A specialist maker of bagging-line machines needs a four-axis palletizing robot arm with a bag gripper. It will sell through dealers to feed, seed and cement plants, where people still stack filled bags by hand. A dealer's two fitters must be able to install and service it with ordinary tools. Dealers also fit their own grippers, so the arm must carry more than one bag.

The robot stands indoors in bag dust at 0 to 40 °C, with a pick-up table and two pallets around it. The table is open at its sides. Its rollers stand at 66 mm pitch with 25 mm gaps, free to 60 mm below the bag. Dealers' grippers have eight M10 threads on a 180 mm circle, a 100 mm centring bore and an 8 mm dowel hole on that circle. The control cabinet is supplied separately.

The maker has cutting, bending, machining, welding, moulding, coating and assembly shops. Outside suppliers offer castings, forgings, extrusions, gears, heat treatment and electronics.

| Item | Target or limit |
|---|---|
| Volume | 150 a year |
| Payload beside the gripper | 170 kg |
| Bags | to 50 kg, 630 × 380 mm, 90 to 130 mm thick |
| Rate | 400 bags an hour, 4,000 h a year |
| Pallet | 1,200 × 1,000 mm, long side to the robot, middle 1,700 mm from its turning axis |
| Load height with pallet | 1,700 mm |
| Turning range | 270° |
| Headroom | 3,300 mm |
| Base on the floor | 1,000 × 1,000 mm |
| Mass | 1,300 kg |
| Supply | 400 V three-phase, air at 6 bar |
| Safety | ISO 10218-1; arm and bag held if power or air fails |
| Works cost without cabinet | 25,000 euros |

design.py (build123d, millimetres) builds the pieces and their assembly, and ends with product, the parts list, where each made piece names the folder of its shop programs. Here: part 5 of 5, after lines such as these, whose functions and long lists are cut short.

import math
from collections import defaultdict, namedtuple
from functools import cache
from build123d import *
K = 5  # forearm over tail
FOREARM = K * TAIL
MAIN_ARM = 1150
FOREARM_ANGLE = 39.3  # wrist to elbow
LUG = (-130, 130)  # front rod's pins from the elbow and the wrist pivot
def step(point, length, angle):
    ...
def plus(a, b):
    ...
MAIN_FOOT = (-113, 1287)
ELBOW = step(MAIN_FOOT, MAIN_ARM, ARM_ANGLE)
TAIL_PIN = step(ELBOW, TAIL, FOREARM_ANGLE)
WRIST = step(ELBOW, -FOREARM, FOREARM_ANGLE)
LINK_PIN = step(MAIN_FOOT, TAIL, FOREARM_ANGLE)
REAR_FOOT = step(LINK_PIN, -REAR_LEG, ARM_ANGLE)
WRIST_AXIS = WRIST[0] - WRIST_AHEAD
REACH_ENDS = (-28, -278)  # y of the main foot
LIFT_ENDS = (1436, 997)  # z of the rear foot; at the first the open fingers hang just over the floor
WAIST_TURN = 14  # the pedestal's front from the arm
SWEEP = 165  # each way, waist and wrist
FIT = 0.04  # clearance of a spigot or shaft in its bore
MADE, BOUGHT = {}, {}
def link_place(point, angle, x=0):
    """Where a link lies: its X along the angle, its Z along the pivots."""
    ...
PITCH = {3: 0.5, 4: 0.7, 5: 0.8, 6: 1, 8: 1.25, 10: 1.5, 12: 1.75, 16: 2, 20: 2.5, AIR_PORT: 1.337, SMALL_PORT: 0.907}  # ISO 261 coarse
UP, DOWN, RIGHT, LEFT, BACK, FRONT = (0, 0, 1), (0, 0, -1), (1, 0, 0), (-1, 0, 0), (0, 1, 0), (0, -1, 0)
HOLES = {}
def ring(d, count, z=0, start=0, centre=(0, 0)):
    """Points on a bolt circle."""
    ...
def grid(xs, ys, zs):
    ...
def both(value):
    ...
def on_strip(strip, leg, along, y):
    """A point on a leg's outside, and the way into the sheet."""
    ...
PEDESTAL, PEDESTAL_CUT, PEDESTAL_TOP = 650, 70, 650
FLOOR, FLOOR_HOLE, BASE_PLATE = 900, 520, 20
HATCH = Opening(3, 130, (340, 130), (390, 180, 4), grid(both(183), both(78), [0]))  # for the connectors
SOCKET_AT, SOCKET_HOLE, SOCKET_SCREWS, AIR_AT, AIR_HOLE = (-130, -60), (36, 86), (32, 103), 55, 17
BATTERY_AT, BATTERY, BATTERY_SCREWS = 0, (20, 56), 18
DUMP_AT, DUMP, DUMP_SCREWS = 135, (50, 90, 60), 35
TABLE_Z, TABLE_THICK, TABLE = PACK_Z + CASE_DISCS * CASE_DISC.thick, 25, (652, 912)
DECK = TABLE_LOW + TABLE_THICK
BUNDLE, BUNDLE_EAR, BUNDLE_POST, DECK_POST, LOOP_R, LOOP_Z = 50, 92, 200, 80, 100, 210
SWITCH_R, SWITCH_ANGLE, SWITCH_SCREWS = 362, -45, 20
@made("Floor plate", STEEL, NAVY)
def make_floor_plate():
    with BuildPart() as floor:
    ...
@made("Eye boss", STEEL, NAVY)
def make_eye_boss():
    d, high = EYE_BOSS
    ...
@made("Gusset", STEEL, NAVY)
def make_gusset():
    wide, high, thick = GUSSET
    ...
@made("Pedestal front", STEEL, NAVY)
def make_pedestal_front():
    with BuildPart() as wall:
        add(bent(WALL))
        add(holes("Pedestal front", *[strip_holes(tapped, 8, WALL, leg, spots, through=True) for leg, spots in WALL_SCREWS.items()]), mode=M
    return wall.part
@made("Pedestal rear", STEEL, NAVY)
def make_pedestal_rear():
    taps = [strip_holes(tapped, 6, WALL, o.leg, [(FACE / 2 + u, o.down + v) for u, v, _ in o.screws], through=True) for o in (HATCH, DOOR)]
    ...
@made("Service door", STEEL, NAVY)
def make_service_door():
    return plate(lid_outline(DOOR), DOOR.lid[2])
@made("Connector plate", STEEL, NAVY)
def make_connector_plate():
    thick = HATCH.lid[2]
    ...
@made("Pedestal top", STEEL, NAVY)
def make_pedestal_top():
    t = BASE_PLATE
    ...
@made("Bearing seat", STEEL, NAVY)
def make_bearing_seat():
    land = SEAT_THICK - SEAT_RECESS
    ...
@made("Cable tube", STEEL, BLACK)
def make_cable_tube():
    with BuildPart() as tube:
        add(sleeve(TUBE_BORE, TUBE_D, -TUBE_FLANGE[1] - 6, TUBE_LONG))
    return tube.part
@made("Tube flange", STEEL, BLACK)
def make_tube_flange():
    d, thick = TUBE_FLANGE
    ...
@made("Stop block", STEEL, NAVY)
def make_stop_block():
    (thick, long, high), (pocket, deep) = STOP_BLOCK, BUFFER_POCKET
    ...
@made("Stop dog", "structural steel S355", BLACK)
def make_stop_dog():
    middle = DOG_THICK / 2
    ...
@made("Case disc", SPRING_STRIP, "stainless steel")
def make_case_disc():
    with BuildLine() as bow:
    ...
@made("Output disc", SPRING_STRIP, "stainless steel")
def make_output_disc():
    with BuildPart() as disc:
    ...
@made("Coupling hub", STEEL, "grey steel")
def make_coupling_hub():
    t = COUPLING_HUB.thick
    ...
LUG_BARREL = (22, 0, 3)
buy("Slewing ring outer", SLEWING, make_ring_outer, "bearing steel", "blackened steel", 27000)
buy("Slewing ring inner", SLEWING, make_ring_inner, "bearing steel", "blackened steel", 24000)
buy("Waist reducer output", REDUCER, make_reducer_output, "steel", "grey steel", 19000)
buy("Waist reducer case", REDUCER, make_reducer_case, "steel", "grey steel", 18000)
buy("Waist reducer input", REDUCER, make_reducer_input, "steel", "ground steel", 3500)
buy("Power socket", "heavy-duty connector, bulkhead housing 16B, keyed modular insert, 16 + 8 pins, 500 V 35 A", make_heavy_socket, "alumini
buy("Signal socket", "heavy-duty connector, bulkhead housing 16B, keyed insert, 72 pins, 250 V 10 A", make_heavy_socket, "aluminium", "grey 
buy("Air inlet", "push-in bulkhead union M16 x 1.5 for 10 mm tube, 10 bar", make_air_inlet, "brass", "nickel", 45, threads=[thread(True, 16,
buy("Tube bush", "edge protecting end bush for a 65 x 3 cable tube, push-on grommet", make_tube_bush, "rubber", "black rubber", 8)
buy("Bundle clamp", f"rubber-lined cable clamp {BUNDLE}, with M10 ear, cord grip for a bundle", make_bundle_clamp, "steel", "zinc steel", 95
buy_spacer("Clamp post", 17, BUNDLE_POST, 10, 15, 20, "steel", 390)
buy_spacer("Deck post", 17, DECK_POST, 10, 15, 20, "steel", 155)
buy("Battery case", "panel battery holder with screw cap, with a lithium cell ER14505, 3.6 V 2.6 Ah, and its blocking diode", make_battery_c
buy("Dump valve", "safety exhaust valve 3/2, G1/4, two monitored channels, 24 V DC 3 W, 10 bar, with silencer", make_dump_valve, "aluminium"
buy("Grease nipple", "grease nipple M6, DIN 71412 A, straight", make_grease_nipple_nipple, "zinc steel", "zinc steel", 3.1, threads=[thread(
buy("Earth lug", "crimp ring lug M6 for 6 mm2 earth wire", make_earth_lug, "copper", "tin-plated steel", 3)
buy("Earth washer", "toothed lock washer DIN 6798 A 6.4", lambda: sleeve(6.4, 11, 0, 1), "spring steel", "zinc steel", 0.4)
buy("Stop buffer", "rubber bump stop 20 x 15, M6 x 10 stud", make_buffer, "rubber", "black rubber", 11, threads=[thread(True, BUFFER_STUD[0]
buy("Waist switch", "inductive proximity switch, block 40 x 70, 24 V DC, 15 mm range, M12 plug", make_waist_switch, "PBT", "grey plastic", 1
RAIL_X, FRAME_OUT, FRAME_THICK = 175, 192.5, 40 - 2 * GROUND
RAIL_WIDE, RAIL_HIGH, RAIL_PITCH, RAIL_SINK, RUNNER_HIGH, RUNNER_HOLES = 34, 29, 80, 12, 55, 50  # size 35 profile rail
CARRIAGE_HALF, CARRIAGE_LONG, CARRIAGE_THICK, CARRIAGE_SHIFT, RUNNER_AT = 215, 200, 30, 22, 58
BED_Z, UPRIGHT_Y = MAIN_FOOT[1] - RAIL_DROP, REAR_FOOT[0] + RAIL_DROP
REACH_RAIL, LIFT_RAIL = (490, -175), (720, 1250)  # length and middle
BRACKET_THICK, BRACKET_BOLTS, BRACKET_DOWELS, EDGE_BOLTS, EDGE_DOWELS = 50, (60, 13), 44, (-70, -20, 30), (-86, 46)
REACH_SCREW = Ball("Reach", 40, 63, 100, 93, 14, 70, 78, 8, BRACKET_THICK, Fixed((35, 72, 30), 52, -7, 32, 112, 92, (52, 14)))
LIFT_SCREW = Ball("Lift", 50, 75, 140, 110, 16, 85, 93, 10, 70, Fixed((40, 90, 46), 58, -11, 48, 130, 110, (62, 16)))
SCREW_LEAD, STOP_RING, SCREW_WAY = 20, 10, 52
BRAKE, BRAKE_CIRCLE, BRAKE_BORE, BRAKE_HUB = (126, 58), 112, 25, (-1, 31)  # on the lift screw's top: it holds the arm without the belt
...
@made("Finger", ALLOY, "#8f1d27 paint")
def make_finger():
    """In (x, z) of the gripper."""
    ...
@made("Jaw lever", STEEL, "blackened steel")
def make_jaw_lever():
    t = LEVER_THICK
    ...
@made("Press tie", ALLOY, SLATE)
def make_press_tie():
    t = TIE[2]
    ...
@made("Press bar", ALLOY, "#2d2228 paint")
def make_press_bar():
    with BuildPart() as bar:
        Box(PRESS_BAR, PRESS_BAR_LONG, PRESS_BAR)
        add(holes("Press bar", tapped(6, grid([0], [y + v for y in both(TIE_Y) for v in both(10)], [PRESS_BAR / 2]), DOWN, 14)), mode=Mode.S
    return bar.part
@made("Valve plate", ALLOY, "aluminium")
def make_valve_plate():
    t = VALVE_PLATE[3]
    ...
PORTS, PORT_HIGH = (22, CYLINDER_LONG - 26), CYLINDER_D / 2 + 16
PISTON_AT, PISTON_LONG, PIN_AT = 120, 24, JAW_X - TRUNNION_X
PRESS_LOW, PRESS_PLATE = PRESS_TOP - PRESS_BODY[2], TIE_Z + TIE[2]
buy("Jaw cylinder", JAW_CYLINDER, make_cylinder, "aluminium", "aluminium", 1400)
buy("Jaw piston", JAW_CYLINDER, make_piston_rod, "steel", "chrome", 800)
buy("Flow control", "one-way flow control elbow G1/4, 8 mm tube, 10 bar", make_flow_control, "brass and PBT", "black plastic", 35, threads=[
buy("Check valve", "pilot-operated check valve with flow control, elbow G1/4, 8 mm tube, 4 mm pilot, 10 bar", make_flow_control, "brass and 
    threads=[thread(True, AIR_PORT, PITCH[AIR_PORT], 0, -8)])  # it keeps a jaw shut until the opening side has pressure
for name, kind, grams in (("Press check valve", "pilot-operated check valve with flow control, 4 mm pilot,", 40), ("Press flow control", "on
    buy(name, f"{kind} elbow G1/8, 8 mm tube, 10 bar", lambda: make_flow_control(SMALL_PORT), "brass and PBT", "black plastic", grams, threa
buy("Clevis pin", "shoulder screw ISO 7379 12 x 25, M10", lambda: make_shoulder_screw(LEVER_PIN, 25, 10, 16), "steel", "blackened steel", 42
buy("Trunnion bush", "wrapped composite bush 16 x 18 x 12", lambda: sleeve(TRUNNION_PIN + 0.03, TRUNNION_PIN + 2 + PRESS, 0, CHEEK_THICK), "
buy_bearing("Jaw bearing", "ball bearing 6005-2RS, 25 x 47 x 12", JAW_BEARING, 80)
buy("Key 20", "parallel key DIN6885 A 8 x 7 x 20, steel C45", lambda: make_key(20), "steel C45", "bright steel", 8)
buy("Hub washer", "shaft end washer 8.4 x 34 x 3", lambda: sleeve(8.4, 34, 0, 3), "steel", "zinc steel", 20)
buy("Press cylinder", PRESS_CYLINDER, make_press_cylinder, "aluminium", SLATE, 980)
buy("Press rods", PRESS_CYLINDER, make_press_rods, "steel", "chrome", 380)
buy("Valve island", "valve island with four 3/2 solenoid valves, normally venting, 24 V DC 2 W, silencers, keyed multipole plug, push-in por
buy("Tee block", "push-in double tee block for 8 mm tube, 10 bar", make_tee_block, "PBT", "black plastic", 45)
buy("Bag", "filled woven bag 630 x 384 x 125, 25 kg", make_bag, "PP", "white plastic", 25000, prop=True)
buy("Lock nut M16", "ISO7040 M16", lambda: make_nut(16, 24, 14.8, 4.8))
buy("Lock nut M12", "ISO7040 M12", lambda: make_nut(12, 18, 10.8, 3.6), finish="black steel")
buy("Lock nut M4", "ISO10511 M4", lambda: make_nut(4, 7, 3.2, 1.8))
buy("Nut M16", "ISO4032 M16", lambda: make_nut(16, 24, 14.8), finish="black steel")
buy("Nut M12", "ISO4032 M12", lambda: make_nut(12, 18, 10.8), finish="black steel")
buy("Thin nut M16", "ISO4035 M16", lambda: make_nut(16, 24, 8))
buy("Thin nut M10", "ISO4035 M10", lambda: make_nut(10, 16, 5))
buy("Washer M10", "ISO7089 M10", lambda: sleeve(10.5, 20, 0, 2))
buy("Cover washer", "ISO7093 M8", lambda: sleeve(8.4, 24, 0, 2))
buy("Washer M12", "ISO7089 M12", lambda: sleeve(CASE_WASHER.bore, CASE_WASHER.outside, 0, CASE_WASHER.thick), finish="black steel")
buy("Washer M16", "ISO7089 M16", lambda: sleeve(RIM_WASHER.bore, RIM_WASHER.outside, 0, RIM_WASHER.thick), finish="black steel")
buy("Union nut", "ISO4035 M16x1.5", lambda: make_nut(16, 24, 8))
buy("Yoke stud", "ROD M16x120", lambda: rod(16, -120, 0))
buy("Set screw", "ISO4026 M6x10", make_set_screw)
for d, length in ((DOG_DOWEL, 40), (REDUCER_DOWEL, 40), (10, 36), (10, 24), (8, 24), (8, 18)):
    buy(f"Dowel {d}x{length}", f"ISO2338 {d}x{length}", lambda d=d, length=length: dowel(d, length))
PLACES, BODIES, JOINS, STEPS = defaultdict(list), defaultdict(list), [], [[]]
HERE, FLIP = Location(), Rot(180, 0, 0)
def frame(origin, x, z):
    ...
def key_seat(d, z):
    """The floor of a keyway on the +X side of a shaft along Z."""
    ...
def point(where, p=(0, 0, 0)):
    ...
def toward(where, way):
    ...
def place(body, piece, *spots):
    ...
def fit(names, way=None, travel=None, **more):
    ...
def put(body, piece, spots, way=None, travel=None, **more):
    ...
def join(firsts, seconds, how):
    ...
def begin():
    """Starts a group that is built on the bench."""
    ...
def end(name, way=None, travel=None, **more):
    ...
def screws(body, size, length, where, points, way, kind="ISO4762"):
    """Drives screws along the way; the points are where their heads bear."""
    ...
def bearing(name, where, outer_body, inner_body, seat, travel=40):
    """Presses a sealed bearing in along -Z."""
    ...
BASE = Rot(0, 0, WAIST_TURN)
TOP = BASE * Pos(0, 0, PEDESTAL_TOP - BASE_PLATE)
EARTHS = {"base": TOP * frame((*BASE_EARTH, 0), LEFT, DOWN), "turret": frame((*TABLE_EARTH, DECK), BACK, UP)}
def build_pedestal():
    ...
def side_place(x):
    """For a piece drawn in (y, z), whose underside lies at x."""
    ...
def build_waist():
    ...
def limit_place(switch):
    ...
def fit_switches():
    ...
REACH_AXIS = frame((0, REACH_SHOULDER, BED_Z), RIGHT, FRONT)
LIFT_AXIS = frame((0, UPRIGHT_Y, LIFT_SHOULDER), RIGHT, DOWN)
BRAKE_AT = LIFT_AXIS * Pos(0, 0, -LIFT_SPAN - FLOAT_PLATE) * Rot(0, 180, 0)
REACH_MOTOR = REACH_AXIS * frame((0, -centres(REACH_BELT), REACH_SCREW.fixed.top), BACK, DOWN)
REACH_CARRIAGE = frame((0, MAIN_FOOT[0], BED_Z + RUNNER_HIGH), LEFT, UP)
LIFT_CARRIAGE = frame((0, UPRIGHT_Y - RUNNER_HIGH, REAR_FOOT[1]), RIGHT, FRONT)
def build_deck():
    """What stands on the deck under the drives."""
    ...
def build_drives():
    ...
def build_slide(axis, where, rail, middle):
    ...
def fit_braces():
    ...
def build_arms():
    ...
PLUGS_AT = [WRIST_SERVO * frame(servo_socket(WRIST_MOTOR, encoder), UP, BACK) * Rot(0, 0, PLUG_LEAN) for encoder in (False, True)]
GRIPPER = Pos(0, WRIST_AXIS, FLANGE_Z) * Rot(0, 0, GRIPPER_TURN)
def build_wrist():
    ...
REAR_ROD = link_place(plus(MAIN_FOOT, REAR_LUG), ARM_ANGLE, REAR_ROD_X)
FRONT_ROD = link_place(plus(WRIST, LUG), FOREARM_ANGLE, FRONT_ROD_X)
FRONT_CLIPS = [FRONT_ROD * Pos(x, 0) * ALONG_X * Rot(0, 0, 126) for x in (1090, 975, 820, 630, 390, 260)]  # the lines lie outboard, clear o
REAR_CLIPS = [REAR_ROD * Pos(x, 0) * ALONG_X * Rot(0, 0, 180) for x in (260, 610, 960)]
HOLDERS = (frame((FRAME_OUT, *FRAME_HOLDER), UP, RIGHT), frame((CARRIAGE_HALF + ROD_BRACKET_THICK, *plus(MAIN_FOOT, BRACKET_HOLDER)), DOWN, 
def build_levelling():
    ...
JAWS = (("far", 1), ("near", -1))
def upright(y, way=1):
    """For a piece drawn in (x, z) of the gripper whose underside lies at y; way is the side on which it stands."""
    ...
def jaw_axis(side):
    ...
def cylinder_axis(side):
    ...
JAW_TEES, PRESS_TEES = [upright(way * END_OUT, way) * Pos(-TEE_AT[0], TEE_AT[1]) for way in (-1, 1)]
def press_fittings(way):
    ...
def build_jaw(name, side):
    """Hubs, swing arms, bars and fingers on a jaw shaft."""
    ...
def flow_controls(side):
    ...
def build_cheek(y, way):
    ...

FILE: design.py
def build_gripper():
    ahead, behind = toward(GRIPPER, FRONT), toward(GRIPPER, BACK)
    begin()
    top = put("gripper", "Gripper plate", GRIPPER)
    join(put("gripper", "Dowel 8x18", GRIPPER * Pos(FLANGE_CIRCLE / 2, 0, -10), UP, 20), top, "press")
    build_cheek(CHEEK_YS[0], behind)
    for name, side in JAWS:
        body, axis, barrel = f"{name} jaw", jaw_axis(side), cylinder_axis(side)
        fit(place(f"{name} cylinder", "Jaw cylinder", barrel) + place(f"{name} piston", "Jaw piston", barrel * Rot(0, 0, 90 + 90 * side)), ahead, 20)
        for fitting, port in zip(("Check valve", "Flow control"), flow_controls(side)):
            put(f"{name} cylinder", fitting, port, UP, 10)
        begin()
        axle = put(body, "Jaw shaft", axis)
        join(put(body, "Key 32", axis * key_seat(JAW_SHAFT, CYLINDER_Y), UP, 10), axle, "press")
        put(body, "Jaw lever", axis * Pos(0, 0, CYLINDER_Y - LEVER_THICK / 2), ahead, 130)
        put(body, "Set screw", axis * frame((-JAW_SHAFT / 2 - 10, 0, CYLINDER_Y), UP, LEFT), DOWN, 15)
        end(body, DOWN, 60)
        put(f"{name} piston", "Clevis pin", axis * Pos(LEVER, 0, CYLINDER_Y + CLEVIS_GAP) * FLIP, ahead, 120)
        put(f"{name} piston", "Thin nut M10", axis * Pos(LEVER, 0, CYLINDER_Y + LEVER_THICK), path=[[10 * v for v in behind], [0, 0, 60]])
    build_cheek(CHEEK_YS[1], ahead)
    for way in (1, -1):
        where = upright(way * END_PLATE_Y, way)
        begin()
        wall = put("gripper", "End plate", where)
        for name, side in JAWS:
            join(bearing("Jaw bearing", where * Pos(-way * side * JAW_X, JAW_Z, END_PLATE_THICK - JAW_BEARING[2]), "gripper", f"{name} jaw", wall, 20), BODIES[f"{name} jaw"][:1], "press")
        end(f"end plate {len(PLACES['End plate'])}", toward(where, UP), 70)
    screws("gripper", 8, 30, GRIPPER, end_plate_points(0), DOWN)
    for way in (1, -1):
        where = upright(way * END_OUT, way)
        begin()
        fit(place("gripper", "Press cylinder", where) + place("press", "Press rods", where))
        for fitting, port in zip(("Press check valve", "Press flow control"), press_fittings(way)):
            put("gripper", fitting, port, toward(port, UP), 10)
        end(f"press {len(PLACES['Press cylinder'])}", toward(where, UP), 20)
        screws("gripper", 6, 50, where, press_points(PRESS_BODY[1] - 7), DOWN)
    put("press", "Press tie", [GRIPPER * Pos(0, y, TIE_Z) for y in both(TIE_Y)], DOWN, 20)
    screws("press", 6, 16, GRIPPER, grid(both(TIE_SCREWS), both(TIE_Y), [TIE_Z]), UP)
    put("press", "Press bar", [GRIPPER * Pos(x, 0, PRESS_Z + PRESS_BAR / 2) for x in both(PRESS_BAR_X)], DOWN, 20)
    screws("press", 6, 20, GRIPPER, grid(both(PRESS_BAR_X), [y + v for y in both(TIE_Y) for v in both(10)], [TIE_Z + TIE[2]]), DOWN)
    for name, side in JAWS:
        build_jaw(name, side)
    put("gripper", "Valve plate", GRIPPER, UP, 20)
    screws("gripper", 6, 20, GRIPPER, valve_plate_points(VALVE_PLATE[3]), DOWN)
    put("gripper", "Valve island", GRIPPER * Pos(VALVE_X, VALVE_Y, VALVE_PLATE[3]), UP, 20)
    screws("gripper", 5, 20, GRIPPER, valve_points(VALVE_PLATE[3] + 14), DOWN)
    for tees in (JAW_TEES, PRESS_TEES):
        put("gripper", "Tee block", tees, toward(tees, UP), 20)
        screws("gripper", 4, 25, tees, grid(both(TEE_SCREWS), [0], [TEE_BLOCK[2]]), DOWN)
    flange = put("gripper", "Tool flange", GRIPPER, UP, 20)
    join(put("gripper", "Dowel 8x18", GRIPPER * Pos(OUTPUT_CIRCLE / 2, 0, FLANGE_HIGH - 9), UP, 20), flange, "press")  # the pilot centres the flange, one dowel clocks it
    screws("gripper", 10, 30, GRIPPER, ring(FLANGE_CIRCLE, 8, FLANGE_THICK, 22.5), DOWN)
    end("gripper", DOWN, 80)
    screws("gripper", 8, 30, GRIPPER, output_points(10), UP)


def cover_bracket(name, strip, nuts, where, way, travel):
    begin()
    bracket = put("turret", name, where)
    seats = [where * Plane(at, z_dir=inward).location * Pos(0, 0, strip.thickness) for spot in nuts for at, inward in [on_strip(strip, 1, *spot)]]
    join(put("turret", "Weld nut", seats, toward(seats[0], UP), 10), bracket, "weld")  # projection welds
    end(f"{name.lower()} {len(PLACES[name])}", way, travel)


def cover_screws(points, out):
    """Dark button heads on large washers."""
    put("turret", "Cover washer", [Plane(p, z_dir=out).location for p in points], out, 10)
    screws("turret", 8, 20, Pos(2 * Vector(out)), points, -Vector(out), "ISO7380")
    BOUGHT["Button screw M8x20"][1]["finish"] = "black steel"

def build_cover():
    board = Pos(*BOARD_AT, DECK + BOARD_HIGH)
    put("turret", "Board post", [Pos(p) for p in board_points(DECK)], UP, 15)
    put("turret", "Junction board", board, UP, 20)
    put("turret", "Lid post", [board * Pos(p) for p in board_points(1.6, (0, 0))], UP, 15)
    put("turret", "Board lid", board * Pos(0, 0, 1.6 + BOARD_ROOM), UP, 20)
    screws("turret", 4, 8, board, board_points(1.6 + BOARD_ROOM + SKIN, (0, 0)), DOWN)
    inside = COVER_END - SKIN - END_BRACKET.lengths[0]
    for end_ in (1, -1):
        for side in (1, -1):
            cover_bracket("End bracket", END_BRACKET, END_NUTS, frame((side * END_BRACKET_X + end_ * END_BRACKET.width / 2, end_ * inside, DECK), (0, end_, 0), UP), (0, end_, 0), 50)
    screws("turret", 8, 16, HERE, bracket_points(DECK + END_BRACKET.thickness), DOWN)
    for name, side in (("Far", 1), ("Near", -1)):
        begin()
        panel = put("turret", f"{name} side panel", side_place(side * (COVER_HALF - SKIN / 2) - SKIN / 2))
        join(put("turret", f"{name} roof", frame((SLOT_HALF if side > 0 else SKIN - COVER_HALF, -COVER_END, COVER_LOW), UP, BACK), (-side, 0, 0), 20), panel, "weld")  # TIG, dressed
        if side < 0:
            grille = side_place(SKIN - COVER_HALF) * Pos(*GRILLE_AT)
            join(put("turret", "Grille", grille, RIGHT, 20), panel, "weld")  # spot welds
            put("turret", "Fan filter", grille * Pos(*FAN_AT, SKIN), RIGHT, 20)
            put("turret", "Fan", grille * Pos(*FAN_AT, SKIN + FILTER), RIGHT, 20)
            screws("turret", 4, 50, grille, fan_points(0), UP)
            put("turret", "Fan guard", grille * Pos(*FAN_AT, SKIN + FILTER + FAN_THICK), RIGHT, 20)
            put("turret", "Lock nut M4", [grille * Pos(p) for p in fan_points(SKIN + FILTER + FAN_THICK + GUARD_WIRE)], RIGHT, 15)
        end(f"{name.lower()} cover", (side, 0, 0), 220)
        cover_screws([(side * COVER_HALF, *SIDE_SCREW)], (side, 0, 0))
    put("turret", "Eye bolt", [Pos(x, EYE_Y, COVER_TOP) * Rot(0, 0, 150) for x in both(RAIL_X)], UP, 25)
    panels = (("Front panel", -1, frame((0, SKIN - COVER_END, 0), RIGHT, FRONT), 20), ("Rear panel", 1, frame((PANEL_HALF, COVER_END, COVER_LOW), UP, FRONT), LEDGE + 20))
    for name, end_, where, travel in panels:
        put("turret", name, where, (0, end_, 0), travel)
        cover_screws(grid([side * x for x in PANEL_SCREWS[0] for side in (1, -1)], [end_ * COVER_END], PANEL_SCREWS[1]), (0, end_, 0))
    cover_screws(grid(both(PANEL_SCREWS[0][0]), [UPRIGHT_Y + LEDGE_SCREWS], [BEAM_TOP + SKIN]), UP)


HATCH_AT, DOOR_AT = build_pedestal()
build_waist()
build_deck()
build_drives()
build_slide("lift", LIFT_CARRIAGE, LIFT_RAIL, LIFT_RAIL[1] - REAR_FOOT[1])
build_slide("reach", REACH_CARRIAGE, REACH_RAIL, MAIN_FOOT[0] - REACH_RAIL[1])
fit_switches()
fit_braces()
build_arms()
build_wrist()
build_levelling()
build_gripper()
build_cover()


def copies(piece):
    shape = MADE[piece].make() if piece in MADE else BOUGHT[piece][0]()
    return [where * shape for where in PLACES[piece]]


def entry(piece):
    if piece in MADE:
        return {"folder": piece.lower().replace(" ", "_"), "material": MADE[piece].material, "finish": MADE[piece].finish}
    words = dict(BOUGHT[piece][1])
    taps = [{"male": False, "d": h.d, "pitch": PITCH[h.d], "from": list(h.at), "to": list(Vector(h.at) + Vector(h.way) * h.depth)} for h in HOLES.get(piece, []) if h.kind == "tap"]
    return {**words, "threads": words.get("threads", []) + taps} if taps else words


# Dowels far apart: the two pieces are set true and clamped, and their holes are reamed as one from the open side; they stay a pair
REAMED_TOGETHER = [["Turntable", "Near side frame"], ["Turntable", "Far side frame"], ["Pedestal top", "Bearing seat"], ["Carriage plate", "Rod bracket"]]
DOWEL_POSITION, PILOT_POSITION = 0.02, 0.03  # of the blind dowel holes that mate in twos or beside a pilot, and of these pilots


def close_positions():
    def dowels(d, points):
        return [{"at": list(p), "d": d, "size": "H7", "position": DOWEL_POSITION} for p in points]

    def pilot(d, z, size="H7"):
        return [{"at": [0, 0, z], "d": d, "size": size, "position": PILOT_POSITION}]

    features = {"Carriage plate": dowels(10, grid(both(BRACKET_DOWELS), [CARRIAGE_SHIFT], [2])),
                **{f"{screw.name} nut bracket": dowels(10, grid(both(BRACKET_DOWELS), [RUNNER_HIGH - 2], [BRACKET_THICK / 2 - screw.bracket])) for screw in (REACH_SCREW, LIFT_SCREW)},
                "Tool flange": dowels(8, ring(OUTPUT_CIRCLE, 1, FLANGE_HIGH - 2) + ring(FLANGE_CIRCLE, 1, 2)) + pilot(FLANGE_RECESS, FLANGE_HIGH + 1) + pilot(FLANGE_PILOT - FIT, -2, "h8"),
                "Gripper plate": dowels(8, ring(FLANGE_CIRCLE, 1, -2)) + pilot(FLANGE_PILOT, -2)}
    return {piece: {"general": "ISO 2768-mK", "features": listed} for piece, listed in features.items()}


def hinge(name, on, moves, at, axis=RIGHT, **more):
    return {"name": name, "type": "hinge", "on": on, "moves": moves, "at": list(at), "axis": list(axis), **more}


def slide(name, on, moves, at, axis, span):
    return {"name": name, "type": "slide", "on": on, "moves": moves, "at": list(at), "axis": list(axis), "range": list(span)}


def loop(first, second, at, axis=RIGHT):
    return {"between": [first, second], "at": list(at), "axis": list(axis)}


# ---------------------------------------------------------------- Cables and air lines
DARK, BLUE, GREEN = "black rubber", "#1766c8 plastic", "#9ab520 plastic"
CABLES = []


def cable(d, finish, *stations):
    """Stations are (body, point, direction); one without a direction takes it from its neighbours."""
    spots = [Vector(station[1]) for station in stations]
    ways = [Vector(station[2]) if len(station) == 3 else (spots[k + 1] - spots[k]).normalized() + (spots[k] - spots[k - 1]).normalized() for k, station in enumerate(stations)]
    CABLES.append({"d": d, "finish": finish, "through": [[station[0], [round(v, 1) for v in spot], [round(v, 3) for v in way.normalized()]] for station, spot, way in zip(stations, spots, ways)]})


def at(body, where, p, way):
    return body, point(where, p), toward(where, way)


def along(body, *points, where=HERE, shift=(0, 0, 0)):
    return [(body, point(where, Vector(p) + Vector(shift))) for p in points]


def socket(k, across, up):
    return at("base", HATCH_AT, (SOCKET_AT[k] + across, up, HATCH.lid[2] - 16), DOWN)


def dump_port(across, up):
    return at("base", HATCH_AT, (DUMP_AT + across, up, -DUMP[2]), DOWN)


def riser(start, lane):
    """From the connector plate through the pedestal's clamp, round the hanging loop, and up the cable tube to the turret's clamp."""
    (u, v), clamp = lane, PEDESTAL_TOP - BASE_PLATE - BUNDLE_POST
    return [start, *[at("base", BASE, (u, 2 * LOOP_R - v, z), DOWN) for z in (clamp, LOOP_Z)], at("base", BASE, (u, LOOP_R, LOOP_Z - LOOP_R + v), FRONT), at("base", BASE, (u, v, LOOP_Z), UP),
            *[at("turret", BASE, (u, v, z), UP) for z in (PEDESTAL_TOP, DECK + DECK_POST + 4)]]


def plug(body, where, motor, encoder):
    return at(body, where, servo_socket(motor, encoder), FRONT)


def terminal(name):
    x, y, turn = TERMINALS[name]
    return at("turret", Pos(*BOARD_AT, DECK + BOARD_HIGH) * Pos(x, y) * Rot(0, 0, turn), (0, -8, 6), BACK)


def reverse(station):
    return station[0], station[1], [-v for v in station[2]]


# Where each line passes the rear rod before its first clip and after its last
ROUND_ROD = (((-2, -34), (-22, -28)), ((15, -22), (-2, -46)), ((-8, -50), (-30, -44)), ((5, -50), (-16, -50)))
ELBOW_LOOP = ((290, -135, 2480), (325, -180, 2505), (310, -300, 2510), (190, -455, 2450))  # 760 from clip to clip, which part by 630 at most
# Each line dives under the yoke, close to its bow, where the upright forearm leaves it room; then its way in the housing, from the wrist axis at the pivot's height
DIVES = (((131, -42, 90), (73, -29, 69)), ((131, -26, 88), (52, -27, 43)), ((144, -31, 119), (71, -26, 20)), ((153, -12, 117), (65, -23, 28)))
NOSE_WAYS = (((59, 14, 32), (50, -21, 23), (32, -48, 47)), ((41, 23, 87), (38, -6, 78), (14, -38, 86)), ((-13, 13, 115), (-46, -35, 95)), ((5, 6, 117), (-34, -34, 115)))
ARCH = ((32, -1497, 1655), (22, -1494, 1725), (-8, -1492, 1835), (-35, -1465, 1920), (-115, -1425, 1990), (-218, -1392, 1993), (-310, -1372, 1925), (-363, -1370, 1806),
        (-384, -1388, 1700), (-386, -1410, 1590), (-387, -1414, 1515))  # the conduit's free loop from the wrist to the gripper
ARCH_SIDE = (-330, -1620, 1750)  # toward which the air tube lies beside it
NEAR_TUBES = ((-147, -129, -26), (-205, -152, -28), (-298, -162, -55), (-382, -145, -78), (-462, -124, -68), (-530, -72, -8))  # on the gripper, from the tee block
FAR_TUBES = ((-103, -129, -26), (-40, -170, -8), (28, -174, 0), (110, -174, -15), (195, -168, -48), (350, -135, -70), (465, -108, -54), (530, -72, -8))
PRESS_TUBES = ((((-300, 130, 24), (-60, 160, 12), (181, 156, 46), (337, 143, 21), (257, 124, -39)), ((107, 105, -83), (0, 0, -80), (-105, -105, -74), (-146, -180, -70), (-104, -218, -68)), ((44, 172, 14), (45, 240, -34))),
               (((-298, 122, 12), (-60, 152, 2), (181, 146, 39), (348, 133, 10), (256, 127, -49)), ((117, 107, -89), (0, 0, -92), (-105, -105, -92), (-146, -180, -98), (-104, -218, -107)), ((52, 168, -23), (70, 224, -73))))  # feed, front and rear branch


def beside(points, side, where=HERE):
    """Places at a line's inner points: Z along it, X toward the side on which a second line is tied to it."""
    spots = [Vector(p) for p in points]
    ways = [((b - a).normalized() + (c - b).normalized()).normalized() for a, b, c in zip(spots, spots[1:], spots[2:])]
    return [where * frame(spot, across - way * across.dot(way), way) for spot, way in zip(spots[1:], ways) for across in [Vector(side) - spot]]


def harness(k, start, lane, shift):
    """One of the four lines that ride over the reach carriage and along both levelling rods."""
    (u, v, _), (x, z, _) = CLIP_HOLES[k], HOLDER_HOLES[k]
    before, after = ROUND_ROD[k]
    window = Vector(RAIL_X, -112, FRAME_HOLDER[1] - 45 + 0.6 * x + 14)
    bight = ("turret", (CARRIAGE_HALF + ROD_BRACKET_THICK + z + 4, FRAME_HOLDER[0] - 60 + 0.8 * x, 1140), UP)  # the slack for the reach
    return [*riser(start, lane), *along("turret", window - Vector(90, -52, 22), window, shift=(0, z - 20, 0)), at("turret", HOLDERS[0], (x, 0, z), BACK), bight, at("reach carriage", HOLDERS[1], (x, 0, z), BACK),
            *along("reach carriage", (246, 20, 1278), (218, 100, 1345), (184, 88, 1440), shift=shift), *along("rear rod", (*before, -95), where=REAR_CLIPS[0]),
            *[at("rear rod", clip, (u, v, 0), UP) for clip in REAR_CLIPS], *along("rear rod", (*after, 70), where=REAR_CLIPS[-1]),
            *along("elbow plate", *ELBOW_LOOP, shift=shift), *[at("front rod", clip, (u, v, 0), DOWN) for clip in FRONT_CLIPS], at("front rod", FRONT_CLIPS[-1], (u, v, -50), DOWN)]

def switch_lead(name, *points):
    cable(5, DARK, at("turret", limit_place(LIMITS[name]), (0, -LIMIT[1] - LIMIT_HEAD / 2, LIMIT[2] / 2), FRONT), *along("turret", *points), terminal(name))


def lay_cables():
    waist, lift = Pos(*WAIST_MOTOR_AT, MOTOR_Z) * Rot(0, 0, 180), Pos(*LIFT_MOTOR_AT, MOTOR_Z) * Rot(0, 0, 180)
    cable(12, DARK, *riser(socket(0, -8, -24), (-18, -3)), *along("turret", (-80, -62, 960), (-175, -118, 970), (-243, -112, 1006)), plug("turret", waist, WAIST_MOTOR, False))
    cable(12, DARK, *riser(socket(0, 8, -24), (-10, -15)), *along("turret", (45, -85, 945), (138, -205, 908)), plug("turret", REACH_MOTOR, MID_MOTOR, False))
    cable(13, DARK, *riser(socket(0, -8, 0), (3, -17)), *along("turret", (75, -55, 950), (175, -98, 955), (243, -90, 1012)), plug("turret", lift, BIG_MOTOR, False))
    cable(ENCODER, DARK, *riser(socket(1, -8, -27), (-15, 10)), *along("turret", (-80, -45, 975), (-175, -100, 1000), (-243, -98, 1048)), plug("turret", waist, WAIST_MOTOR, True))
    cable(ENCODER, DARK, *riser(socket(1, 8, -27), (-3, -5)), *along("turret", (35, -60, 928), (112, -175, 903)), plug("turret", REACH_MOTOR, MID_MOTOR, True))
    cable(ENCODER, DARK, *riser(socket(1, -8, -14), (3, 18)), *along("turret", (75, -32, 935), (175, -82, 970), (243, -72, 1065)), plug("turret", lift, BIG_MOTOR, True))
    cable(8, DARK, *riser(socket(1, 8, -14), (-5, 16)), *along("turret", (70, -55, 920), (175, -150, 895), (232, -205, 850)), terminal("Supply"))
    cable(6, DARK, *riser(socket(0, 8, 14), (10, 19)), *along("turret", (85, -30, 925), (175, -95, 925), (290, -105, 1060), (290, 60, 1190), (275, 330, 1260), (205, 440, 1440), (160, 438, 1565), (70, 435, 1590)),
          at("turret", BRAKE_AT, (0, -BRAKE[0] / 2, BRAKE[1] / 2), BACK))
    cable(4, DARK, reverse(terminal("Fan")), *along("turret", (232, -425, 850), (222, -385, 905), (205, -300, 925), (150, -272, 940), (60, -275, 992), (-175, -250, 985), (-283, -205, 945)),
          ("turret", (SKIN * 2 - COVER_HALF + 27, GRILLE_AT[0] + FAN_AT[0] - FAN / 2, 935), BACK))
    switch_lead("Reach out", (215, -350, 990), (240, -405, 915), (249, -430, 850))
    switch_lead("Reach home", (202, -303, 985), (250, -395, 900), (266, -430, 850))
    switch_lead("Reach slow", (215, -80, 1000), (240, -110, 915), (275, -370, 880), (283, -430, 850))
    switch_lead("Reach in", (215, -48, 985), (255, -110, 900), (292, -370, 880), (300, -430, 850))
    for k, name in enumerate(("Lift top", "Lift home", "Lift slow", "Lift bottom")):
        z, x = LIMITS[name].at[1], 296 + 6 * k
        switch_lead(name, (230, 412, z + (10 if z < 1200 else -15)), (x - 25, 330, (z + 1130) / 2), (x, 70, 1165), (x + 5, -120, 1085), (x - 25 + 3 * k, -215, 860))
    switch, hole = TOP * Rot(0, 0, SWITCH_ANGLE), step((0, 0), SWITCH_R + 8, SWITCH_ANGLE - 7)
    cable(5, DARK, at("base", switch, (SWITCH_R, -20, BASE_PLATE + 45), FRONT), at("base", TOP, (*hole, BASE_PLATE), DOWN), at("base", TOP, (*hole, 0), DOWN),
          *along("base", (200, -100, 540), (110, 190, 540), where=BASE), reverse(socket(1, 8, 30)))
    inside = lambda x, y, z: along("base", (x, y, z), where=HATCH_AT)
    cable(4, DARK, at("base", HATCH_AT, (BATTERY_AT, 0, HATCH.lid[2] - BATTERY[1]), DOWN), *inside(-28, 18, -85), reverse(socket(1, 8, 22)))
    cable(4, DARK, dump_port(0, 36), *inside(40, 55, -115), reverse(socket(1, -8, 30)))
    cable(AIR_TUBE, BLUE, at("base", HATCH_AT, (AIR_AT, 0, HATCH.lid[2] - 22), DOWN), at("base", HATCH_AT, (AIR_AT, 0, -DUMP[2]), DOWN), *inside((AIR_AT + DUMP_AT) / 2, 5, -DUMP[2] - 40), reverse(dump_port(0, 10)))
    lug = lambda body: at(body, EARTHS[body], LUG_BARREL, LEFT)
    cable(5, GREEN, socket(0, 8, 28), *along("base", (90, 230, 560), (70, 140, 600), where=BASE), lug("base"))
    cable(5, GREEN, *riser(socket(0, -8, 28), (-13, 16)), *along("turret", (-48, -20, 930), (-85, -85, 895), (-103, -135, 830)), lug("turret"))

    dive = lambda k: along("front rod", *DIVES[k], where=link_place(plus(WRIST, LUG), FOREARM_ANGLE)) + along("wrist", *NOSE_WAYS[k], where=Pos(0, WRIST_AXIS, WRIST[1]))
    power, encoder = [at("wrist", where, (outlet, 0, deep / 2), LEFT) for where, (_, deep, outlet) in zip(PLUGS_AT, PLUGS.values())]
    cable(WRIST_POWER, DARK, *harness(2, socket(0, 8, 0), (15, 12), (14, 6, -12)), *dive(2), power)
    cable(ENCODER, DARK, *harness(3, socket(1, -8, -2), (7, 9), (18, 4, 0)), *dive(3), encoder)
    island = GRIPPER * Pos(VALVE_X, VALVE_Y, VALVE_PLATE[3])
    arch = list(zip(["wrist"] * 4 + ["gripper"] * 5, beside(ARCH, ARCH_SIDE)))
    for k, finish, start, lane, shift, side in ((0, DARK, socket(1, 0, 14), (13, -3), (0, 0, 0), -23), (1, BLUE, dump_port(0, -20), (-3, 3), (4, -8, 15), 23)):
        loop_ = [at(body, spot, (k * ((CONDUIT + AIR_TUBE) / 2 + TIE_PLAY), 0, 0), UP) for body, spot in arch]
        cable(CLIP_HOLES[k][2], finish, *harness(k, start, lane, shift), *dive(k), *loop_, at("gripper", island, (side, 0, VALVE[2] + 14), DOWN))
    for body, spot in arch[::2]:
        put(body, "Cable tie", spot, in_place="tied")

    near, far = [beside(points, (0, -1000, -3000), GRIPPER) for points in (NEAR_TUBES, FAR_TUBES)]
    put("gripper", "Tube tie", [near[0], near[1], near[3], far[5]], in_place="tied")
    for k in (0, 1):  # the two sides of the pistons
        run, z = lambda *points: along("gripper", *points, where=GRIPPER, shift=(0, -3 * k, -10 * k)), TEE_AT[1] + 6 - 12 * k
        tee = lambda way, dx: at("gripper", GRIPPER, (dx - TEE_AT[0], -END_OUT - TEE_BLOCK[2] / 2, z), way)
        port = lambda name, side: at(f"{name} cylinder", flow_controls(side)[1 - k], (28, 0, PORT_HIGH - CYLINDER_D / 2), LEFT)
        turn = lambda side: run((side * 530, -74, -2)) if k == 0 else run((side * 500, -92, 6), (side * 435, -60, 26))
        tied = lambda spots: [at("gripper", spot, (k * (JAW_TUBE + TIE_PLAY), 0, 0), UP) for spot in spots]
        cable(JAW_TUBE, BLUE, tee(LEFT, -TEE_BLOCK[0] / 2), *tied(near), *turn(-1), port("near", -1))
        cable(JAW_TUBE, BLUE, tee(RIGHT, TEE_BLOCK[0] / 2), *tied(far), *turn(1), port("far", 1))
        cable(JAW_TUBE, DARK, at("gripper", island, (-23 * k, -VALVE[1] / 2, 34), FRONT), *run((-310, -25, 58), (-195, -112, 48)), at("gripper", GRIPPER, (10 - 20 * k - TEE_AT[0], -END_OUT - TEE_BLOCK[2] / 2, TEE_AT[1] + TEE_BLOCK[1] / 2), DOWN))
    for k, (feed, front, rear) in enumerate(PRESS_TUBES):
        run, (long, high, thick) = lambda points: along("gripper", *points, where=GRIPPER), TEE_BLOCK
        tee = lambda x, y, way: at("gripper", PRESS_TEES, (x, y, thick / 2), way)
        port = lambda way: at("gripper", press_fittings(way)[k], (28, 0, PORT_HIGH - CYLINDER_D / 2), LEFT)
        cable(JAW_TUBE, BLUE, at("gripper", island, (23, VALVE[1] / 2, 34 - 12 * k), BACK), *run(feed), tee(-long / 2, 6 - 12 * k, RIGHT))
        cable(JAW_TUBE, BLUE, tee(long / 2, 6 - 12 * k, RIGHT), *run(rear), port(1))
        cable(JAW_TUBE, BLUE, tee(10 - 20 * k, -high / 2, FRONT), *run(front), port(-1))
    for way in (1, -1):  # pilot lines, from the lifting port to the check valve
        check, lifting = press_fittings(way)
        cable(4, DARK, at("gripper", lifting, (0, 9, 12), BACK), at("gripper", check, (0, -9, 12), BACK))
    for name, side in JAWS:  # pilot lines, from the opening port to the check valve
        (check, opening), body = flow_controls(side), f"{name} cylinder"
        cable(4, DARK, at(body, opening, (0, 9 * side, 12), (0, side, 0)), *along(body, ((PORTS[1] - PORTS[0]) / 2, 42 * side, 12), where=check), at(body, check, (0, 9 * side, 12), (0, -side, 0)))
    for name, side, way in (("near", -1, [(-452, 15, -18), (-442, 36, 12)]), ("far", 1, [(330, 50, -5), (130, 128, 8), (-130, 128, 12), (-290, 100, 18)])):  # reed switches
        cable(3, DARK, at(f"{name} cylinder", GRIPPER, (side * (TRUNNION_X + PISTON_AT), CYLINDER_Y + CYLINDER_D / 2, CYLINDER_Z), BACK), *along("gripper", *way, where=GRIPPER), at("gripper", island, (side * VALVE[0] / 2, -12 * (side < 0) + 18 * (side > 0), 9), (-side, 0, 0)))


lay_cables()
put("bag", "Bag", GRIPPER * Pos(0, 0, PRESS_Z - BAG[2] / 2), toward(GRIPPER, FRONT), BAG[1] + 50)
DROP = FLANGE_Z + PRESS_Z - BAG[2]  # from the bag to the floor


if __name__ == "__main__":
    assembly = Compound(children=[
        *copies("Floor plate"),  # Floor plate
        *copies("Pedestal front"),  # Pedestal front
        *copies("Pedestal rear"),  # Pedestal rear
        *copies("Gusset"),  # Gusset
        *copies("Pedestal top"),  # Pedestal top
        *copies("Eye boss"),  # Eye boss
        *copies("Stop block"),  # Stop block
        *copies("Hoisting eye"),  # Hoisting eye
        *copies("Button screw M8x12"),  # Button screw M8x12
        *copies("Stop buffer"),  # Stop buffer
        *copies("Waist switch"),  # Waist switch
        *copies("Screw M5x16"),  # Screw M5x16
        *copies("Dowel 10x36"),  # Dowel 10x36
        *copies("Output disc"),  # Output disc
        *copies("Screw M16x40"),  # Screw M16x40
        *copies("Washer M16"),  # Washer M16
        *copies("Nut M16"),  # Nut M16
        *copies("Bearing seat"),  # Bearing seat
        *copies("Turntable"),  # Turntable
        *copies("Dowel 20x40"),  # Dowel 20x40
        *copies("Stop dog"),  # Stop dog
        *copies("Screw M16x45"),  # Screw M16x45
        *copies("Near side frame"),  # Near side frame
        *copies("Far side frame"),  # Far side frame
        *copies("Screw M16x50"),  # Screw M16x50
        *copies("Waist reducer case"),  # Waist reducer case
        *copies("Waist reducer output"),  # Waist reducer output
        *copies("Waist reducer input"),  # Waist reducer input
        *copies("Screw M12x40"),  # Screw M12x40
        *copies("Nut M12"),  # Nut M12
        *copies("Case disc"),  # Case disc
        *copies("Slewing ring inner"),  # Slewing ring inner
        *copies("Slewing ring outer"),  # Slewing ring outer
        *copies("Screw M16x80"),  # Screw M16x80
        *copies("Grease nipple"),  # Grease nipple
        *copies("Screw M16x100"),  # Screw M16x100
        *copies("Coupling hub"),  # Coupling hub
        *copies("Dowel 16x40"),  # Dowel 16x40
        *copies("Waist pulley"),  # Waist pulley
        *copies("Set screw"),  # Set screw
        *copies("Cable tube"),  # Cable tube
        *copies("Tube flange"),  # Tube flange
        *copies("Screw M6x18"),  # Screw M6x18
        *copies("Tube bush"),  # Tube bush
        *copies("Clamp post"),  # Clamp post
        *copies("Bundle clamp"),  # Bundle clamp
        *copies("Screw M10x20"),  # Screw M10x20
        *copies("Earth lug"),  # Earth lug
        *copies("Earth washer"),  # Earth washer
        *copies("Screw M6x12"),  # Screw M6x12
        *copies("Connector plate"),  # Connector plate
        *copies("Power socket"),  # Power socket
        *copies("Screw M4x8"),  # Screw M4x8
        *copies("Signal socket"),  # Signal socket
        *copies("Battery case"),  # Battery case
        *copies("Air inlet"),  # Air inlet
        *copies("Union nut"),  # Union nut
        *copies("Dump valve"),  # Dump valve
        *copies("Screw M5x12"),  # Screw M5x12
        *copies("Service door"),  # Service door
        *copies("Deck post"),  # Deck post
        *copies("Side bracket"),  # Side bracket
        *copies("Weld nut"),  # Weld nut
        *copies("Screw M8x16"),  # Screw M8x16
        *copies("Reach screw"),  # Reach screw
        *copies("Reach nut"),  # Reach nut
        *copies("Reach nut bracket"),  # Reach nut bracket
        *copies("Button screw M8x25"),  # Button screw M8x25
        *copies("Dowel 10x24"),  # Dowel 10x24
        *copies("Front plate"),  # Front plate
        *copies("Thrust bearing outer"),  # Thrust bearing outer
        *copies("Thrust bearing inner"),  # Thrust bearing inner
        *copies("Bearing lid"),  # Bearing lid
        *copies("Screw M8x25"),  # Screw M8x25
        *copies("Reach stop ring"),  # Reach stop ring
        *copies("Screw lock nut"),  # Screw lock nut
        *copies("Key 32"),  # Key 32
        *copies("Reach pulley"),  # Reach pulley
        *copies("Floating bearing inner"),  # Floating bearing inner
        *copies("Tail support"),  # Tail support
        *copies("Floating bearing outer"),  # Floating bearing outer
        *copies("Circlip"),  # Circlip
        *copies("Motor plate"),  # Motor plate
        *copies("Axis motor"),  # Axis motor
        *copies("Axis rotor"),  # Axis rotor
        *copies("Motor pulley"),  # Motor pulley
        *copies("Washer M10"),  # Washer M10
        *copies("Screw M10x30"),  # Screw M10x30
        *copies("Reach belt"),  # Reach belt
        *copies("Lift screw"),  # Lift screw
        *copies("Lift nut"),  # Lift nut
        *copies("Lift nut bracket"),  # Lift nut bracket
        *copies("Button screw M10x30"),  # Button screw M10x30
        *copies("Foot plate"),  # Foot plate
        *copies("Lift bearing outer"),  # Lift bearing outer
        *copies("Lift bearing inner"),  # Lift bearing inner
        *copies("Lift bearing lid"),  # Lift bearing lid
        *copies("Lift stop ring"),  # Lift stop ring
        *copies("Lift lock nut"),  # Lift lock nut
        *copies("Screw pulley"),  # Screw pulley
        *copies("Top beam"),  # Top beam
        *copies("Key 20"),  # Key 20
        *copies("Screw brake hub"),  # Screw brake hub
        *copies("Screw brake"),  # Screw brake
        *copies("Screw M6x70"),  # Screw M6x70
        *copies("Screw M16x60"),  # Screw M16x60
        *copies("Screw M12x35"),  # Screw M12x35
        *copies("Screw M10x40"),  # Screw M10x40
        *copies("Motor post"),  # Motor post
        *copies("Waist motor"),  # Waist motor
        *copies("Waist rotor"),  # Waist rotor
        *copies("Screw M10x90"),  # Screw M10x90
        *copies("Waist belt"),  # Waist belt
        *copies("Lift motor plate"),  # Lift motor plate
        *copies("Lift motor"),  # Lift motor
        *copies("Lift rotor"),  # Lift rotor
        *copies("Lift belt"),  # Lift belt
        *copies("Jack block"),  # Jack block
        *copies("Screw M8x90"),  # Screw M8x90
        *copies("Bolt M10x70"),  # Bolt M10x70
        *copies("Thin nut M10"),  # Thin nut M10
        *copies("Lift rail"),  # Lift rail
        *copies("Screw M8x120"),  # Screw M8x120
        *copies("Runner"),  # Runner
        *copies("Carriage plate"),  # Carriage plate
        *copies("Dowel 8x24"),  # Dowel 8x24
        *copies("Shaft block"),  # Shaft block
        *copies("Screw M12x50"),  # Screw M12x50
        *copies("Screw M8x30"),  # Screw M8x30
        *copies("Reach rail"),  # Reach rail
        *copies("Lift cam"),  # Lift cam
        *copies("Button screw M6x16"),  # Button screw M6x16
        *copies("Switch lever"),  # Switch lever
        *copies("Home switch"),  # Home switch
        *copies("Screw M4x25"),  # Screw M4x25
        *copies("Limit switch"),  # Limit switch
        *copies("Brace packer"),  # Brace packer
        *copies("Brace"),  # Brace
        *copies("Bolt M16x80"),  # Bolt M16x80
        *copies("Rear arm"),  # Rear arm
        *copies("Pivot cup"),  # Pivot cup
        *copies("Pivot cone"),  # Pivot cone
        *copies("Pivot seal"),  # Pivot seal
        *copies("Foot shaft"),  # Foot shaft
        *copies("Pivot shim"),  # Pivot shim
        *copies("Foot shim"),  # Foot shim
        *copies("Pivot cap"),  # Pivot cap
        *copies("Screw M12x25"),  # Screw M12x25
        *copies("Button screw M5x16"),  # Button screw M5x16
        *copies("Short link"),  # Short link
        *copies("Link bush"),  # Link bush
        *copies("Arm shaft"),  # Arm shaft
        *copies("Main arm"),  # Main arm
        *copies("Foot seal"),  # Foot seal
        *copies("Foot bearing outer"),  # Foot bearing outer
        *copies("Foot bearing inner"),  # Foot bearing inner
        *copies("Foot ring"),  # Foot ring
        *copies("Forearm"),  # Forearm
        *copies("Wrist cup"),  # Wrist cup
        *copies("Wrist cone"),  # Wrist cone
        *copies("Wrist seal"),  # Wrist seal
        *copies("Elbow trunnion"),  # Elbow trunnion
        *copies("Wrist housing"),  # Wrist housing
        *copies("Button screw M5x12"),  # Button screw M5x12
        *copies("Wrist reducer input"),  # Wrist reducer input
        *copies("Wrist reducer case"),  # Wrist reducer case
        *copies("Wrist reducer output"),  # Wrist reducer output
        *copies("Wrist rotor"),  # Wrist rotor
        *copies("Wrist motor"),  # Wrist motor
        *copies("Screw M6x25"),  # Screw M6x25
        *copies("Motor plug"),  # Motor plug
        *copies("Encoder plug"),  # Encoder plug
        *copies("Wrist shaft"),  # Wrist shaft
        *copies("Wrist shim"),  # Wrist shim
        *copies("Wrist cap"),  # Wrist cap
        *copies("Elbow plate"),  # Elbow plate
        *copies("Elbow cup"),  # Elbow cup
        *copies("Elbow cone"),  # Elbow cone
        *copies("Elbow seal"),  # Elbow seal
        *copies("Bearing spacer"),  # Bearing spacer
        *copies("Pin washer"),  # Pin washer
        *copies("Rod pin"),  # Rod pin
        *copies("End washer"),  # End washer
        *copies("Screw M12x100"),  # Screw M12x100
        *copies("Levelling rod"),  # Levelling rod
        *copies("Hose clip"),  # Hose clip
        *copies("Rod end"),  # Rod end
        *copies("Rod end ball"),  # Rod end ball
        *copies("Thin nut M16"),  # Thin nut M16
        *copies("Rod spacer"),  # Rod spacer
        *copies("Rod bracket"),  # Rod bracket
        *copies("Lock nut M16"),  # Lock nut M16
        *copies("Hose holder"),  # Hose holder
        *copies("Yoke"),  # Yoke
        *copies("Yoke bush"),  # Yoke bush
        *copies("Yoke sleeve"),  # Yoke sleeve
        *copies("Yoke stud"),  # Yoke stud
        *copies("Yoke pin"),  # Yoke pin
        *copies("Washer M12"),  # Washer M12
        *copies("Lock nut M12"),  # Lock nut M12
        *copies("Gripper plate"),  # Gripper plate
        *copies("Dowel 8x18"),  # Dowel 8x18
        *copies("Cylinder cheek"),  # Cylinder cheek
        *copies("Trunnion bush"),  # Trunnion bush
        *copies("Jaw cylinder"),  # Jaw cylinder
        *copies("Jaw piston"),  # Jaw piston
        *copies("Check valve"),  # Check valve
        *copies("Flow control"),  # Flow control
        *copies("Jaw shaft"),  # Jaw shaft
        *copies("Jaw lever"),  # Jaw lever
        *copies("Clevis pin"),  # Clevis pin
        *copies("End plate"),  # End plate
        *copies("Jaw bearing outer"),  # Jaw bearing outer
        *copies("Jaw bearing inner"),  # Jaw bearing inner
        *copies("Press cylinder"),  # Press cylinder
        *copies("Press rods"),  # Press rods
        *copies("Press check valve"),  # Press check valve
        *copies("Press flow control"),  # Press flow control
        *copies("Screw M6x50"),  # Screw M6x50
        *copies("Press tie"),  # Press tie
        *copies("Screw M6x16"),  # Screw M6x16
        *copies("Press bar"),  # Press bar
        *copies("Screw M6x20"),  # Screw M6x20
        *copies("Jaw hub"),  # Jaw hub
        *copies("Hub washer"),  # Hub washer
        *copies("Screw M8x18"),  # Screw M8x18
        *copies("Swing arm"),  # Swing arm
        *copies("Screw M5x25"),  # Screw M5x25
        *copies("Finger bar"),  # Finger bar
        *copies("Button screw M6x25"),  # Button screw M6x25
        *copies("Finger"),  # Finger
        *copies("Valve plate"),  # Valve plate
        *copies("Valve island"),  # Valve island
        *copies("Screw M5x20"),  # Screw M5x20
        *copies("Tee block"),  # Tee block
        *copies("Tool flange"),  # Tool flange
        *copies("Board post"),  # Board post
        *copies("Junction board"),  # Junction board
        *copies("Lid post"),  # Lid post
        *copies("Board lid"),  # Board lid
        *copies("End bracket"),  # End bracket
        *copies("Far side panel"),  # Far side panel
        *copies("Far roof"),  # Far roof
        *copies("Cover washer"),  # Cover washer
        *copies("Button screw M8x20"),  # Button screw M8x20
        *copies("Near side panel"),  # Near side panel
        *copies("Near roof"),  # Near roof
        *copies("Grille"),  # Grille
        *copies("Fan filter"),  # Fan filter
        *copies("Fan"),  # Fan
        *copies("Screw M4x50"),  # Screw M4x50
        *copies("Fan guard"),  # Fan guard
        *copies("Lock nut M4"),  # Lock nut M4
        *copies("Eye bolt"),  # Eye bolt
        *copies("Front panel"),  # Front panel
        *copies("Rear panel"),  # Rear panel
        *copies("Cable tie"),  # Cable tie
        *copies("Tube tie"),  # Tube tie
        *copies("Bag"),  # Bag
    ])
    REACH_RANGE = [MAIN_FOOT[0] - y for y in REACH_ENDS]
    LIFT_RANGE = [REAR_FOOT[1] - z for z in LIFT_ENDS]
    OPEN = {"far piston": STROKE, "near piston": STROKE}
    SET_DOWN = -203  # the lift with the bag just over the floor
    product = {
        "name": "Four-axis pantograph palletizing robot with bag gripper",
        "yearly": 150,
        "pieces": {piece: entry(piece) for piece in PLACES},
        "bodies": dict(BODIES),
        "joins": JOINS,
        # Each slide runs its whole range from the pose drawn. The controller ends it 8 short of the stop rings, and the lift 38 short as the tool
        # rises. It also cuts the field's corners, where links would meet. The fingers go from 70 to 2000 high at 1250 to 2100 from the waist axis,
        # to 1650 at full reach, and from 200 to 1250 at the shortest. The wrist makes its whole turn while the fingers are below 1400 (1250 at full
        # reach), where conduit and air tube have 100 between valve island and forearm to bend in; higher up it keeps from -45 to 163, with the
        # island in front, which gives a bag every heading. It turns only 1020 or more from the waist axis, where the cylinders clear the cover.
        # Above 1900 the jaws stay shut, as an open jaw's cylinder tilts up toward the forearm. Bags over 25 kg swing 90 degrees in 2.8 s, lighter ones in 2.
        "joints": [
            hinge("waist", "base", "turret", (0, 0, TABLE_Z), UP, range=[WAIST_TURN - SWEEP, WAIST_TURN + SWEEP]),  # the dog meets its buffers 4 degrees further
            hinge("waist input", "turret", "waist input", (0, 0, DECK), UP),
            hinge("waist rotor", "turret", "waist rotor", (*WAIST_MOTOR_AT, MOTOR_Z), UP),
            slide("reach", "turret", "reach carriage", point(REACH_CARRIAGE), FRONT, REACH_RANGE),
            hinge("reach screw", "turret", "reach screw", point(REACH_AXIS), BACK),
            hinge("reach rotor", "turret", "reach rotor", point(REACH_MOTOR), BACK),
            slide("lift", "turret", "lift carriage", point(LIFT_CARRIAGE), DOWN, LIFT_RANGE),
            hinge("lift screw", "turret", "lift screw", point(LIFT_AXIS), UP),
            hinge("lift rotor", "turret", "lift rotor", (*LIFT_MOTOR_AT, MOTOR_Z), UP),
            *[hinge(f"{name.lower()} roller", "turret", f"{name.lower()} roller", point(limit_place(switch), (0, 0, LIMIT_HEAD)), (-switch.way, 0, 0), range=[0, LIMIT_LEANS[3] - LIMIT_LEANS[0]])
              for name, switch in LIMITS.items()],
            hinge("main foot", "reach carriage", "main arm", (0, *MAIN_FOOT)),
            hinge("link foot", "reach carriage", "short link", (0, *MAIN_FOOT)),
            hinge("rear foot", "lift carriage", "rear arm", (0, *REAR_FOOT)),
            hinge("elbow", "main arm", "forearm", (0, *ELBOW)),
            hinge("elbow plate", "main arm", "elbow plate", (sum(CRANK_HUB) / 2, *ELBOW)),
            hinge("rear rod", "reach carriage", "rear rod", point(REAR_ROD)),  # this and both rods' loops are ball joints that only swing in the arm's plane
            hinge("wrist pivot", "forearm", "wrist", (0, *WRIST)),
            hinge("yoke", "wrist", "front rod", (0, *plus(WRIST, LUG))),
            hinge("wrist", "wrist", "gripper", (0, WRIST_AXIS, WRIST[1] + NECK_LOW - GEAR_FLANGE), UP, range=[-SWEEP - GRIPPER_TURN, SWEEP - GRIPPER_TURN]),
            hinge("wrist rotor", "wrist", "wrist rotor", (0, WRIST_AXIS, WRIST[1]), UP),
            *[hinge(f"{name} jaw", "gripper", f"{name} jaw", point(jaw_axis(side)), toward(GRIPPER, (0, -side, 0))) for name, side in JAWS],
            *[hinge(f"{name} trunnion", "gripper", f"{name} cylinder", point(cylinder_axis(side)), toward(GRIPPER, BACK)) for name, side in JAWS],
            *[slide(f"{name} piston", f"{name} cylinder", f"{name} piston", point(cylinder_axis(side)), toward(cylinder_axis(side), DOWN), (0, STROKE)) for name, side in JAWS],
            slide("press", "gripper", "press", point(GRIPPER, (0, 0, PRESS_LOW)), UP, PRESS_RANGE),
            {**slide("bag", "gripper", "bag", point(GRIPPER, (0, 0, PRESS_Z)), DOWN, (0, DROP)), "loose": True, "after": OPEN},  # it lies on the fingers and falls freely
        ],
        "loops": [
            loop("rear arm", "short link", (0, *LINK_PIN)),
            loop("rear arm", "forearm", (0, *TAIL_PIN)),
            loop("rear rod", "elbow plate", point(REAR_ROD, (MAIN_ARM, 0, 0))),
            loop("front rod", "elbow plate", point(FRONT_ROD, (FOREARM, 0, 0))),
            *[loop(f"{name} piston", f"{name} jaw", point(cylinder_axis(side), (0, 0, PIN_AT)), toward(GRIPPER, BACK)) for name, side in JAWS],
        ],
        "couples": [
            {"follows": "waist input", "drive": "waist", "ratio": 79, "between": ["Waist reducer input-1", "Waist reducer output-1"], "unit": True},
            {"follows": "waist rotor", "drive": "waist input", "between": ["Motor pulley-2", "Waist pulley-1"], "belt": "Waist belt-1"},
            {"follows": "reach screw", "drive": "reach", "ratio": 360 / SCREW_LEAD, "between": ["Reach screw-1", "Reach nut-1"], "unit": True},
            {"follows": "reach rotor", "drive": "reach screw", "between": ["Motor pulley-1", "Reach pulley-1"], "belt": "Reach belt-1"},
            {"follows": "lift screw", "drive": "lift", "ratio": 360 / SCREW_LEAD, "between": ["Lift screw-1", "Lift nut-1"], "unit": True},
            {"follows": "lift rotor", "drive": "lift screw", "between": ["Motor pulley-3", "Screw pulley-1"], "belt": "Lift belt-1"},
            {"follows": "wrist rotor", "drive": "wrist", "ratio": 70, "between": ["Wrist reducer input-1", "Wrist reducer output-1"], "unit": True},
        ],
        "followers": [{"joint": f"{name.lower()} roller", "between": [f"Switch lever-{k + 1}", "Lift cam-1" if "Lift" in name else "Rod bracket-1"], "toward": -1} for k, name in enumerate(LIMITS)],
        "stops": [
            *[{"joint": axis.lower(), "at": at, "between": [f"{axis} nut-1", f"{axis} stop ring-{k}"]} for axis, span in (("Reach", REACH_RANGE), ("Lift", LIFT_RANGE)) for at, k in zip(span, (2, 1))],
            *[{"joint": f"{name} piston", "at": at, "between": [f"Jaw piston-{k + 1}", f"Jaw cylinder-{k + 1}"]} for k, (name, _) in enumerate(JAWS) for at in (0, STROKE)],
            *[{"joint": "press", "at": at, "between": ["Press rods-1", "Press cylinder-1"]} for at in PRESS_RANGE],
        ],
        "drives": [
            {"joint": "waist", "by": ["Waist motor-1", "Waist rotor-1"], "rated": 1870, "peak": 4900, "speed": 114, "brake": True},  # 14.3 N m x 2 x 79 x 0.83; the driver keeps to the reducer's peak
            {"joint": "reach", "by": ["Axis motor-1", "Axis rotor-1"], "rated": 8000, "peak": 24000, "speed": 330, "brake": True},  # 9.55 N m x 3, lead 20, 0.9
            {"joint": "lift", "by": ["Lift motor-1", "Lift rotor-1"], "rated": 16200, "peak": 48000, "speed": 275, "brake": True},  # 19.1 N m x 3 at 2500 rpm, lead 20, 0.9
            {"joint": "wrist", "by": ["Wrist motor-1", "Wrist rotor-1"], "rated": 150, "peak": 450, "speed": 257, "brake": True},  # 2.39 N m x 70 x 0.9
            *[{"joint": f"{name} piston", "by": [f"Jaw cylinder-{k + 1}", f"Jaw piston-{k + 1}"], "rated": 1680, "peak": 1870, "speed": 200} for k, (name, _) in enumerate(JAWS)],  # pulling shut, pushing open
            {"joint": "press", "by": ["Press cylinder-1", "Press rods-1"], "rated": 450, "peak": 590, "speed": 200},
        ],
        "tools": [{"on": "Tool flange-1", "at": point(GRIPPER), "payload_kg": 170}],  # the arm's rating beside the gripper, 205 kg in all; these jaws take bags to 50 kg
        # Supply, all from the cabinet, which holds the breakers and fuses, through the two sockets on the pedestal:
        #   400 V three-phase, 20 A: four servo drivers. Lift 11 A (33 A peak) on 4 x 4 mm2, waist 10 A (26 A peak) and reach 7 A (21 A peak) on
        #     4 x 2.5 mm2, wrist 2 A (6 A peak) on 4 x 1 mm2; each motor cable runs from the power socket, and carries its brake's pair and the motor's earth
        #   Protective earth: 6 mm2 from the power socket to a lug on the pedestal, and to one on the turntable
        #   24 V DC, 8 A: four motor brakes (0.9 A each, one output of each driver), the lift screw's brake (1.5 A, by its own cable, switched with
        #     the lift motor's), junction board (0.5 A, fused), valve island (0.3 A, in the conduit), dump valve (0.15 A)
        #   5 V DC, 0.3 A from each driver: its encoder, by the 6 mm cable from the signal socket; the 3.6 V cell on the connector plate keeps
        #     the turn counts, through a bridge to the encoders' battery pins in that socket, for two years without mains
        # The junction board feeds the fan, and returns the slides' two homes to inputs of the controller, by a cable of 12 x 0.5 mm2. It chains the
        # opening contacts of the slides' eight switches in two dry channels, which the stop relay feeds and tests for cross faults. A limit switch opens
        # both. So does a slow or home switch, unless the cabinet's speed monitor bridges it at a quarter of that slide's speed; the reach's bridge runs
        # through the lift's home switch, so with the tool high nothing lets the reach into the corner where the arms close on each other. Up there the
        # monitor also keeps the reach to half speed, from which it stops in 16, before they touch.
        # The waist switch is a home switch: it sees the dog at mid-swing, and has its own cable to the signal socket. The reed switches return through
        # the valve island. The cabinet's stop button and the fence's gate lie in the same two channels, whose relay takes the torque off all four
        # drivers, drops the five brakes and opens the dump valve.
        # Air, 6 bar: inlet, dump valve, blue 10 mm tube, valve island; a pair of 3/2 valves and a tee block feed both jaw cylinders, another pair and
        # block both press cylinders. With the lines vented or burst, the check valves keep the jaws shut and the press's 590 N on the bag.
        "cables": CABLES,
        "order": STEPS[0],
        "show": [
            {"move": {"lift": 60, "reach": -30}, "seconds": 0.8},
            {"move": {"waist": -85, "wrist": 90, "reach": 100}, "seconds": 1.4},
            {"move": {"lift": SET_DOWN}, "seconds": 1.4},
            {"move": {**OPEN, "press": PRESS_RANGE[1]}, "seconds": 0.5},
            {"move": {"bag": DROP + K * SET_DOWN}, "seconds": 0.2},
            {"move": {"lift": 0, "bag": DROP}, "seconds": 1.4},
        ],
        "tolerances": {**close_positions(), "together": REAMED_TOGETHER},
        "carries": [{"on": ["Gripper plate-1"], "newtons": 1700}],
        "stands": False,
        "mounted": ["Floor plate-1"],
        "spec": {"grams": 1100000, "volts": 400},
    }
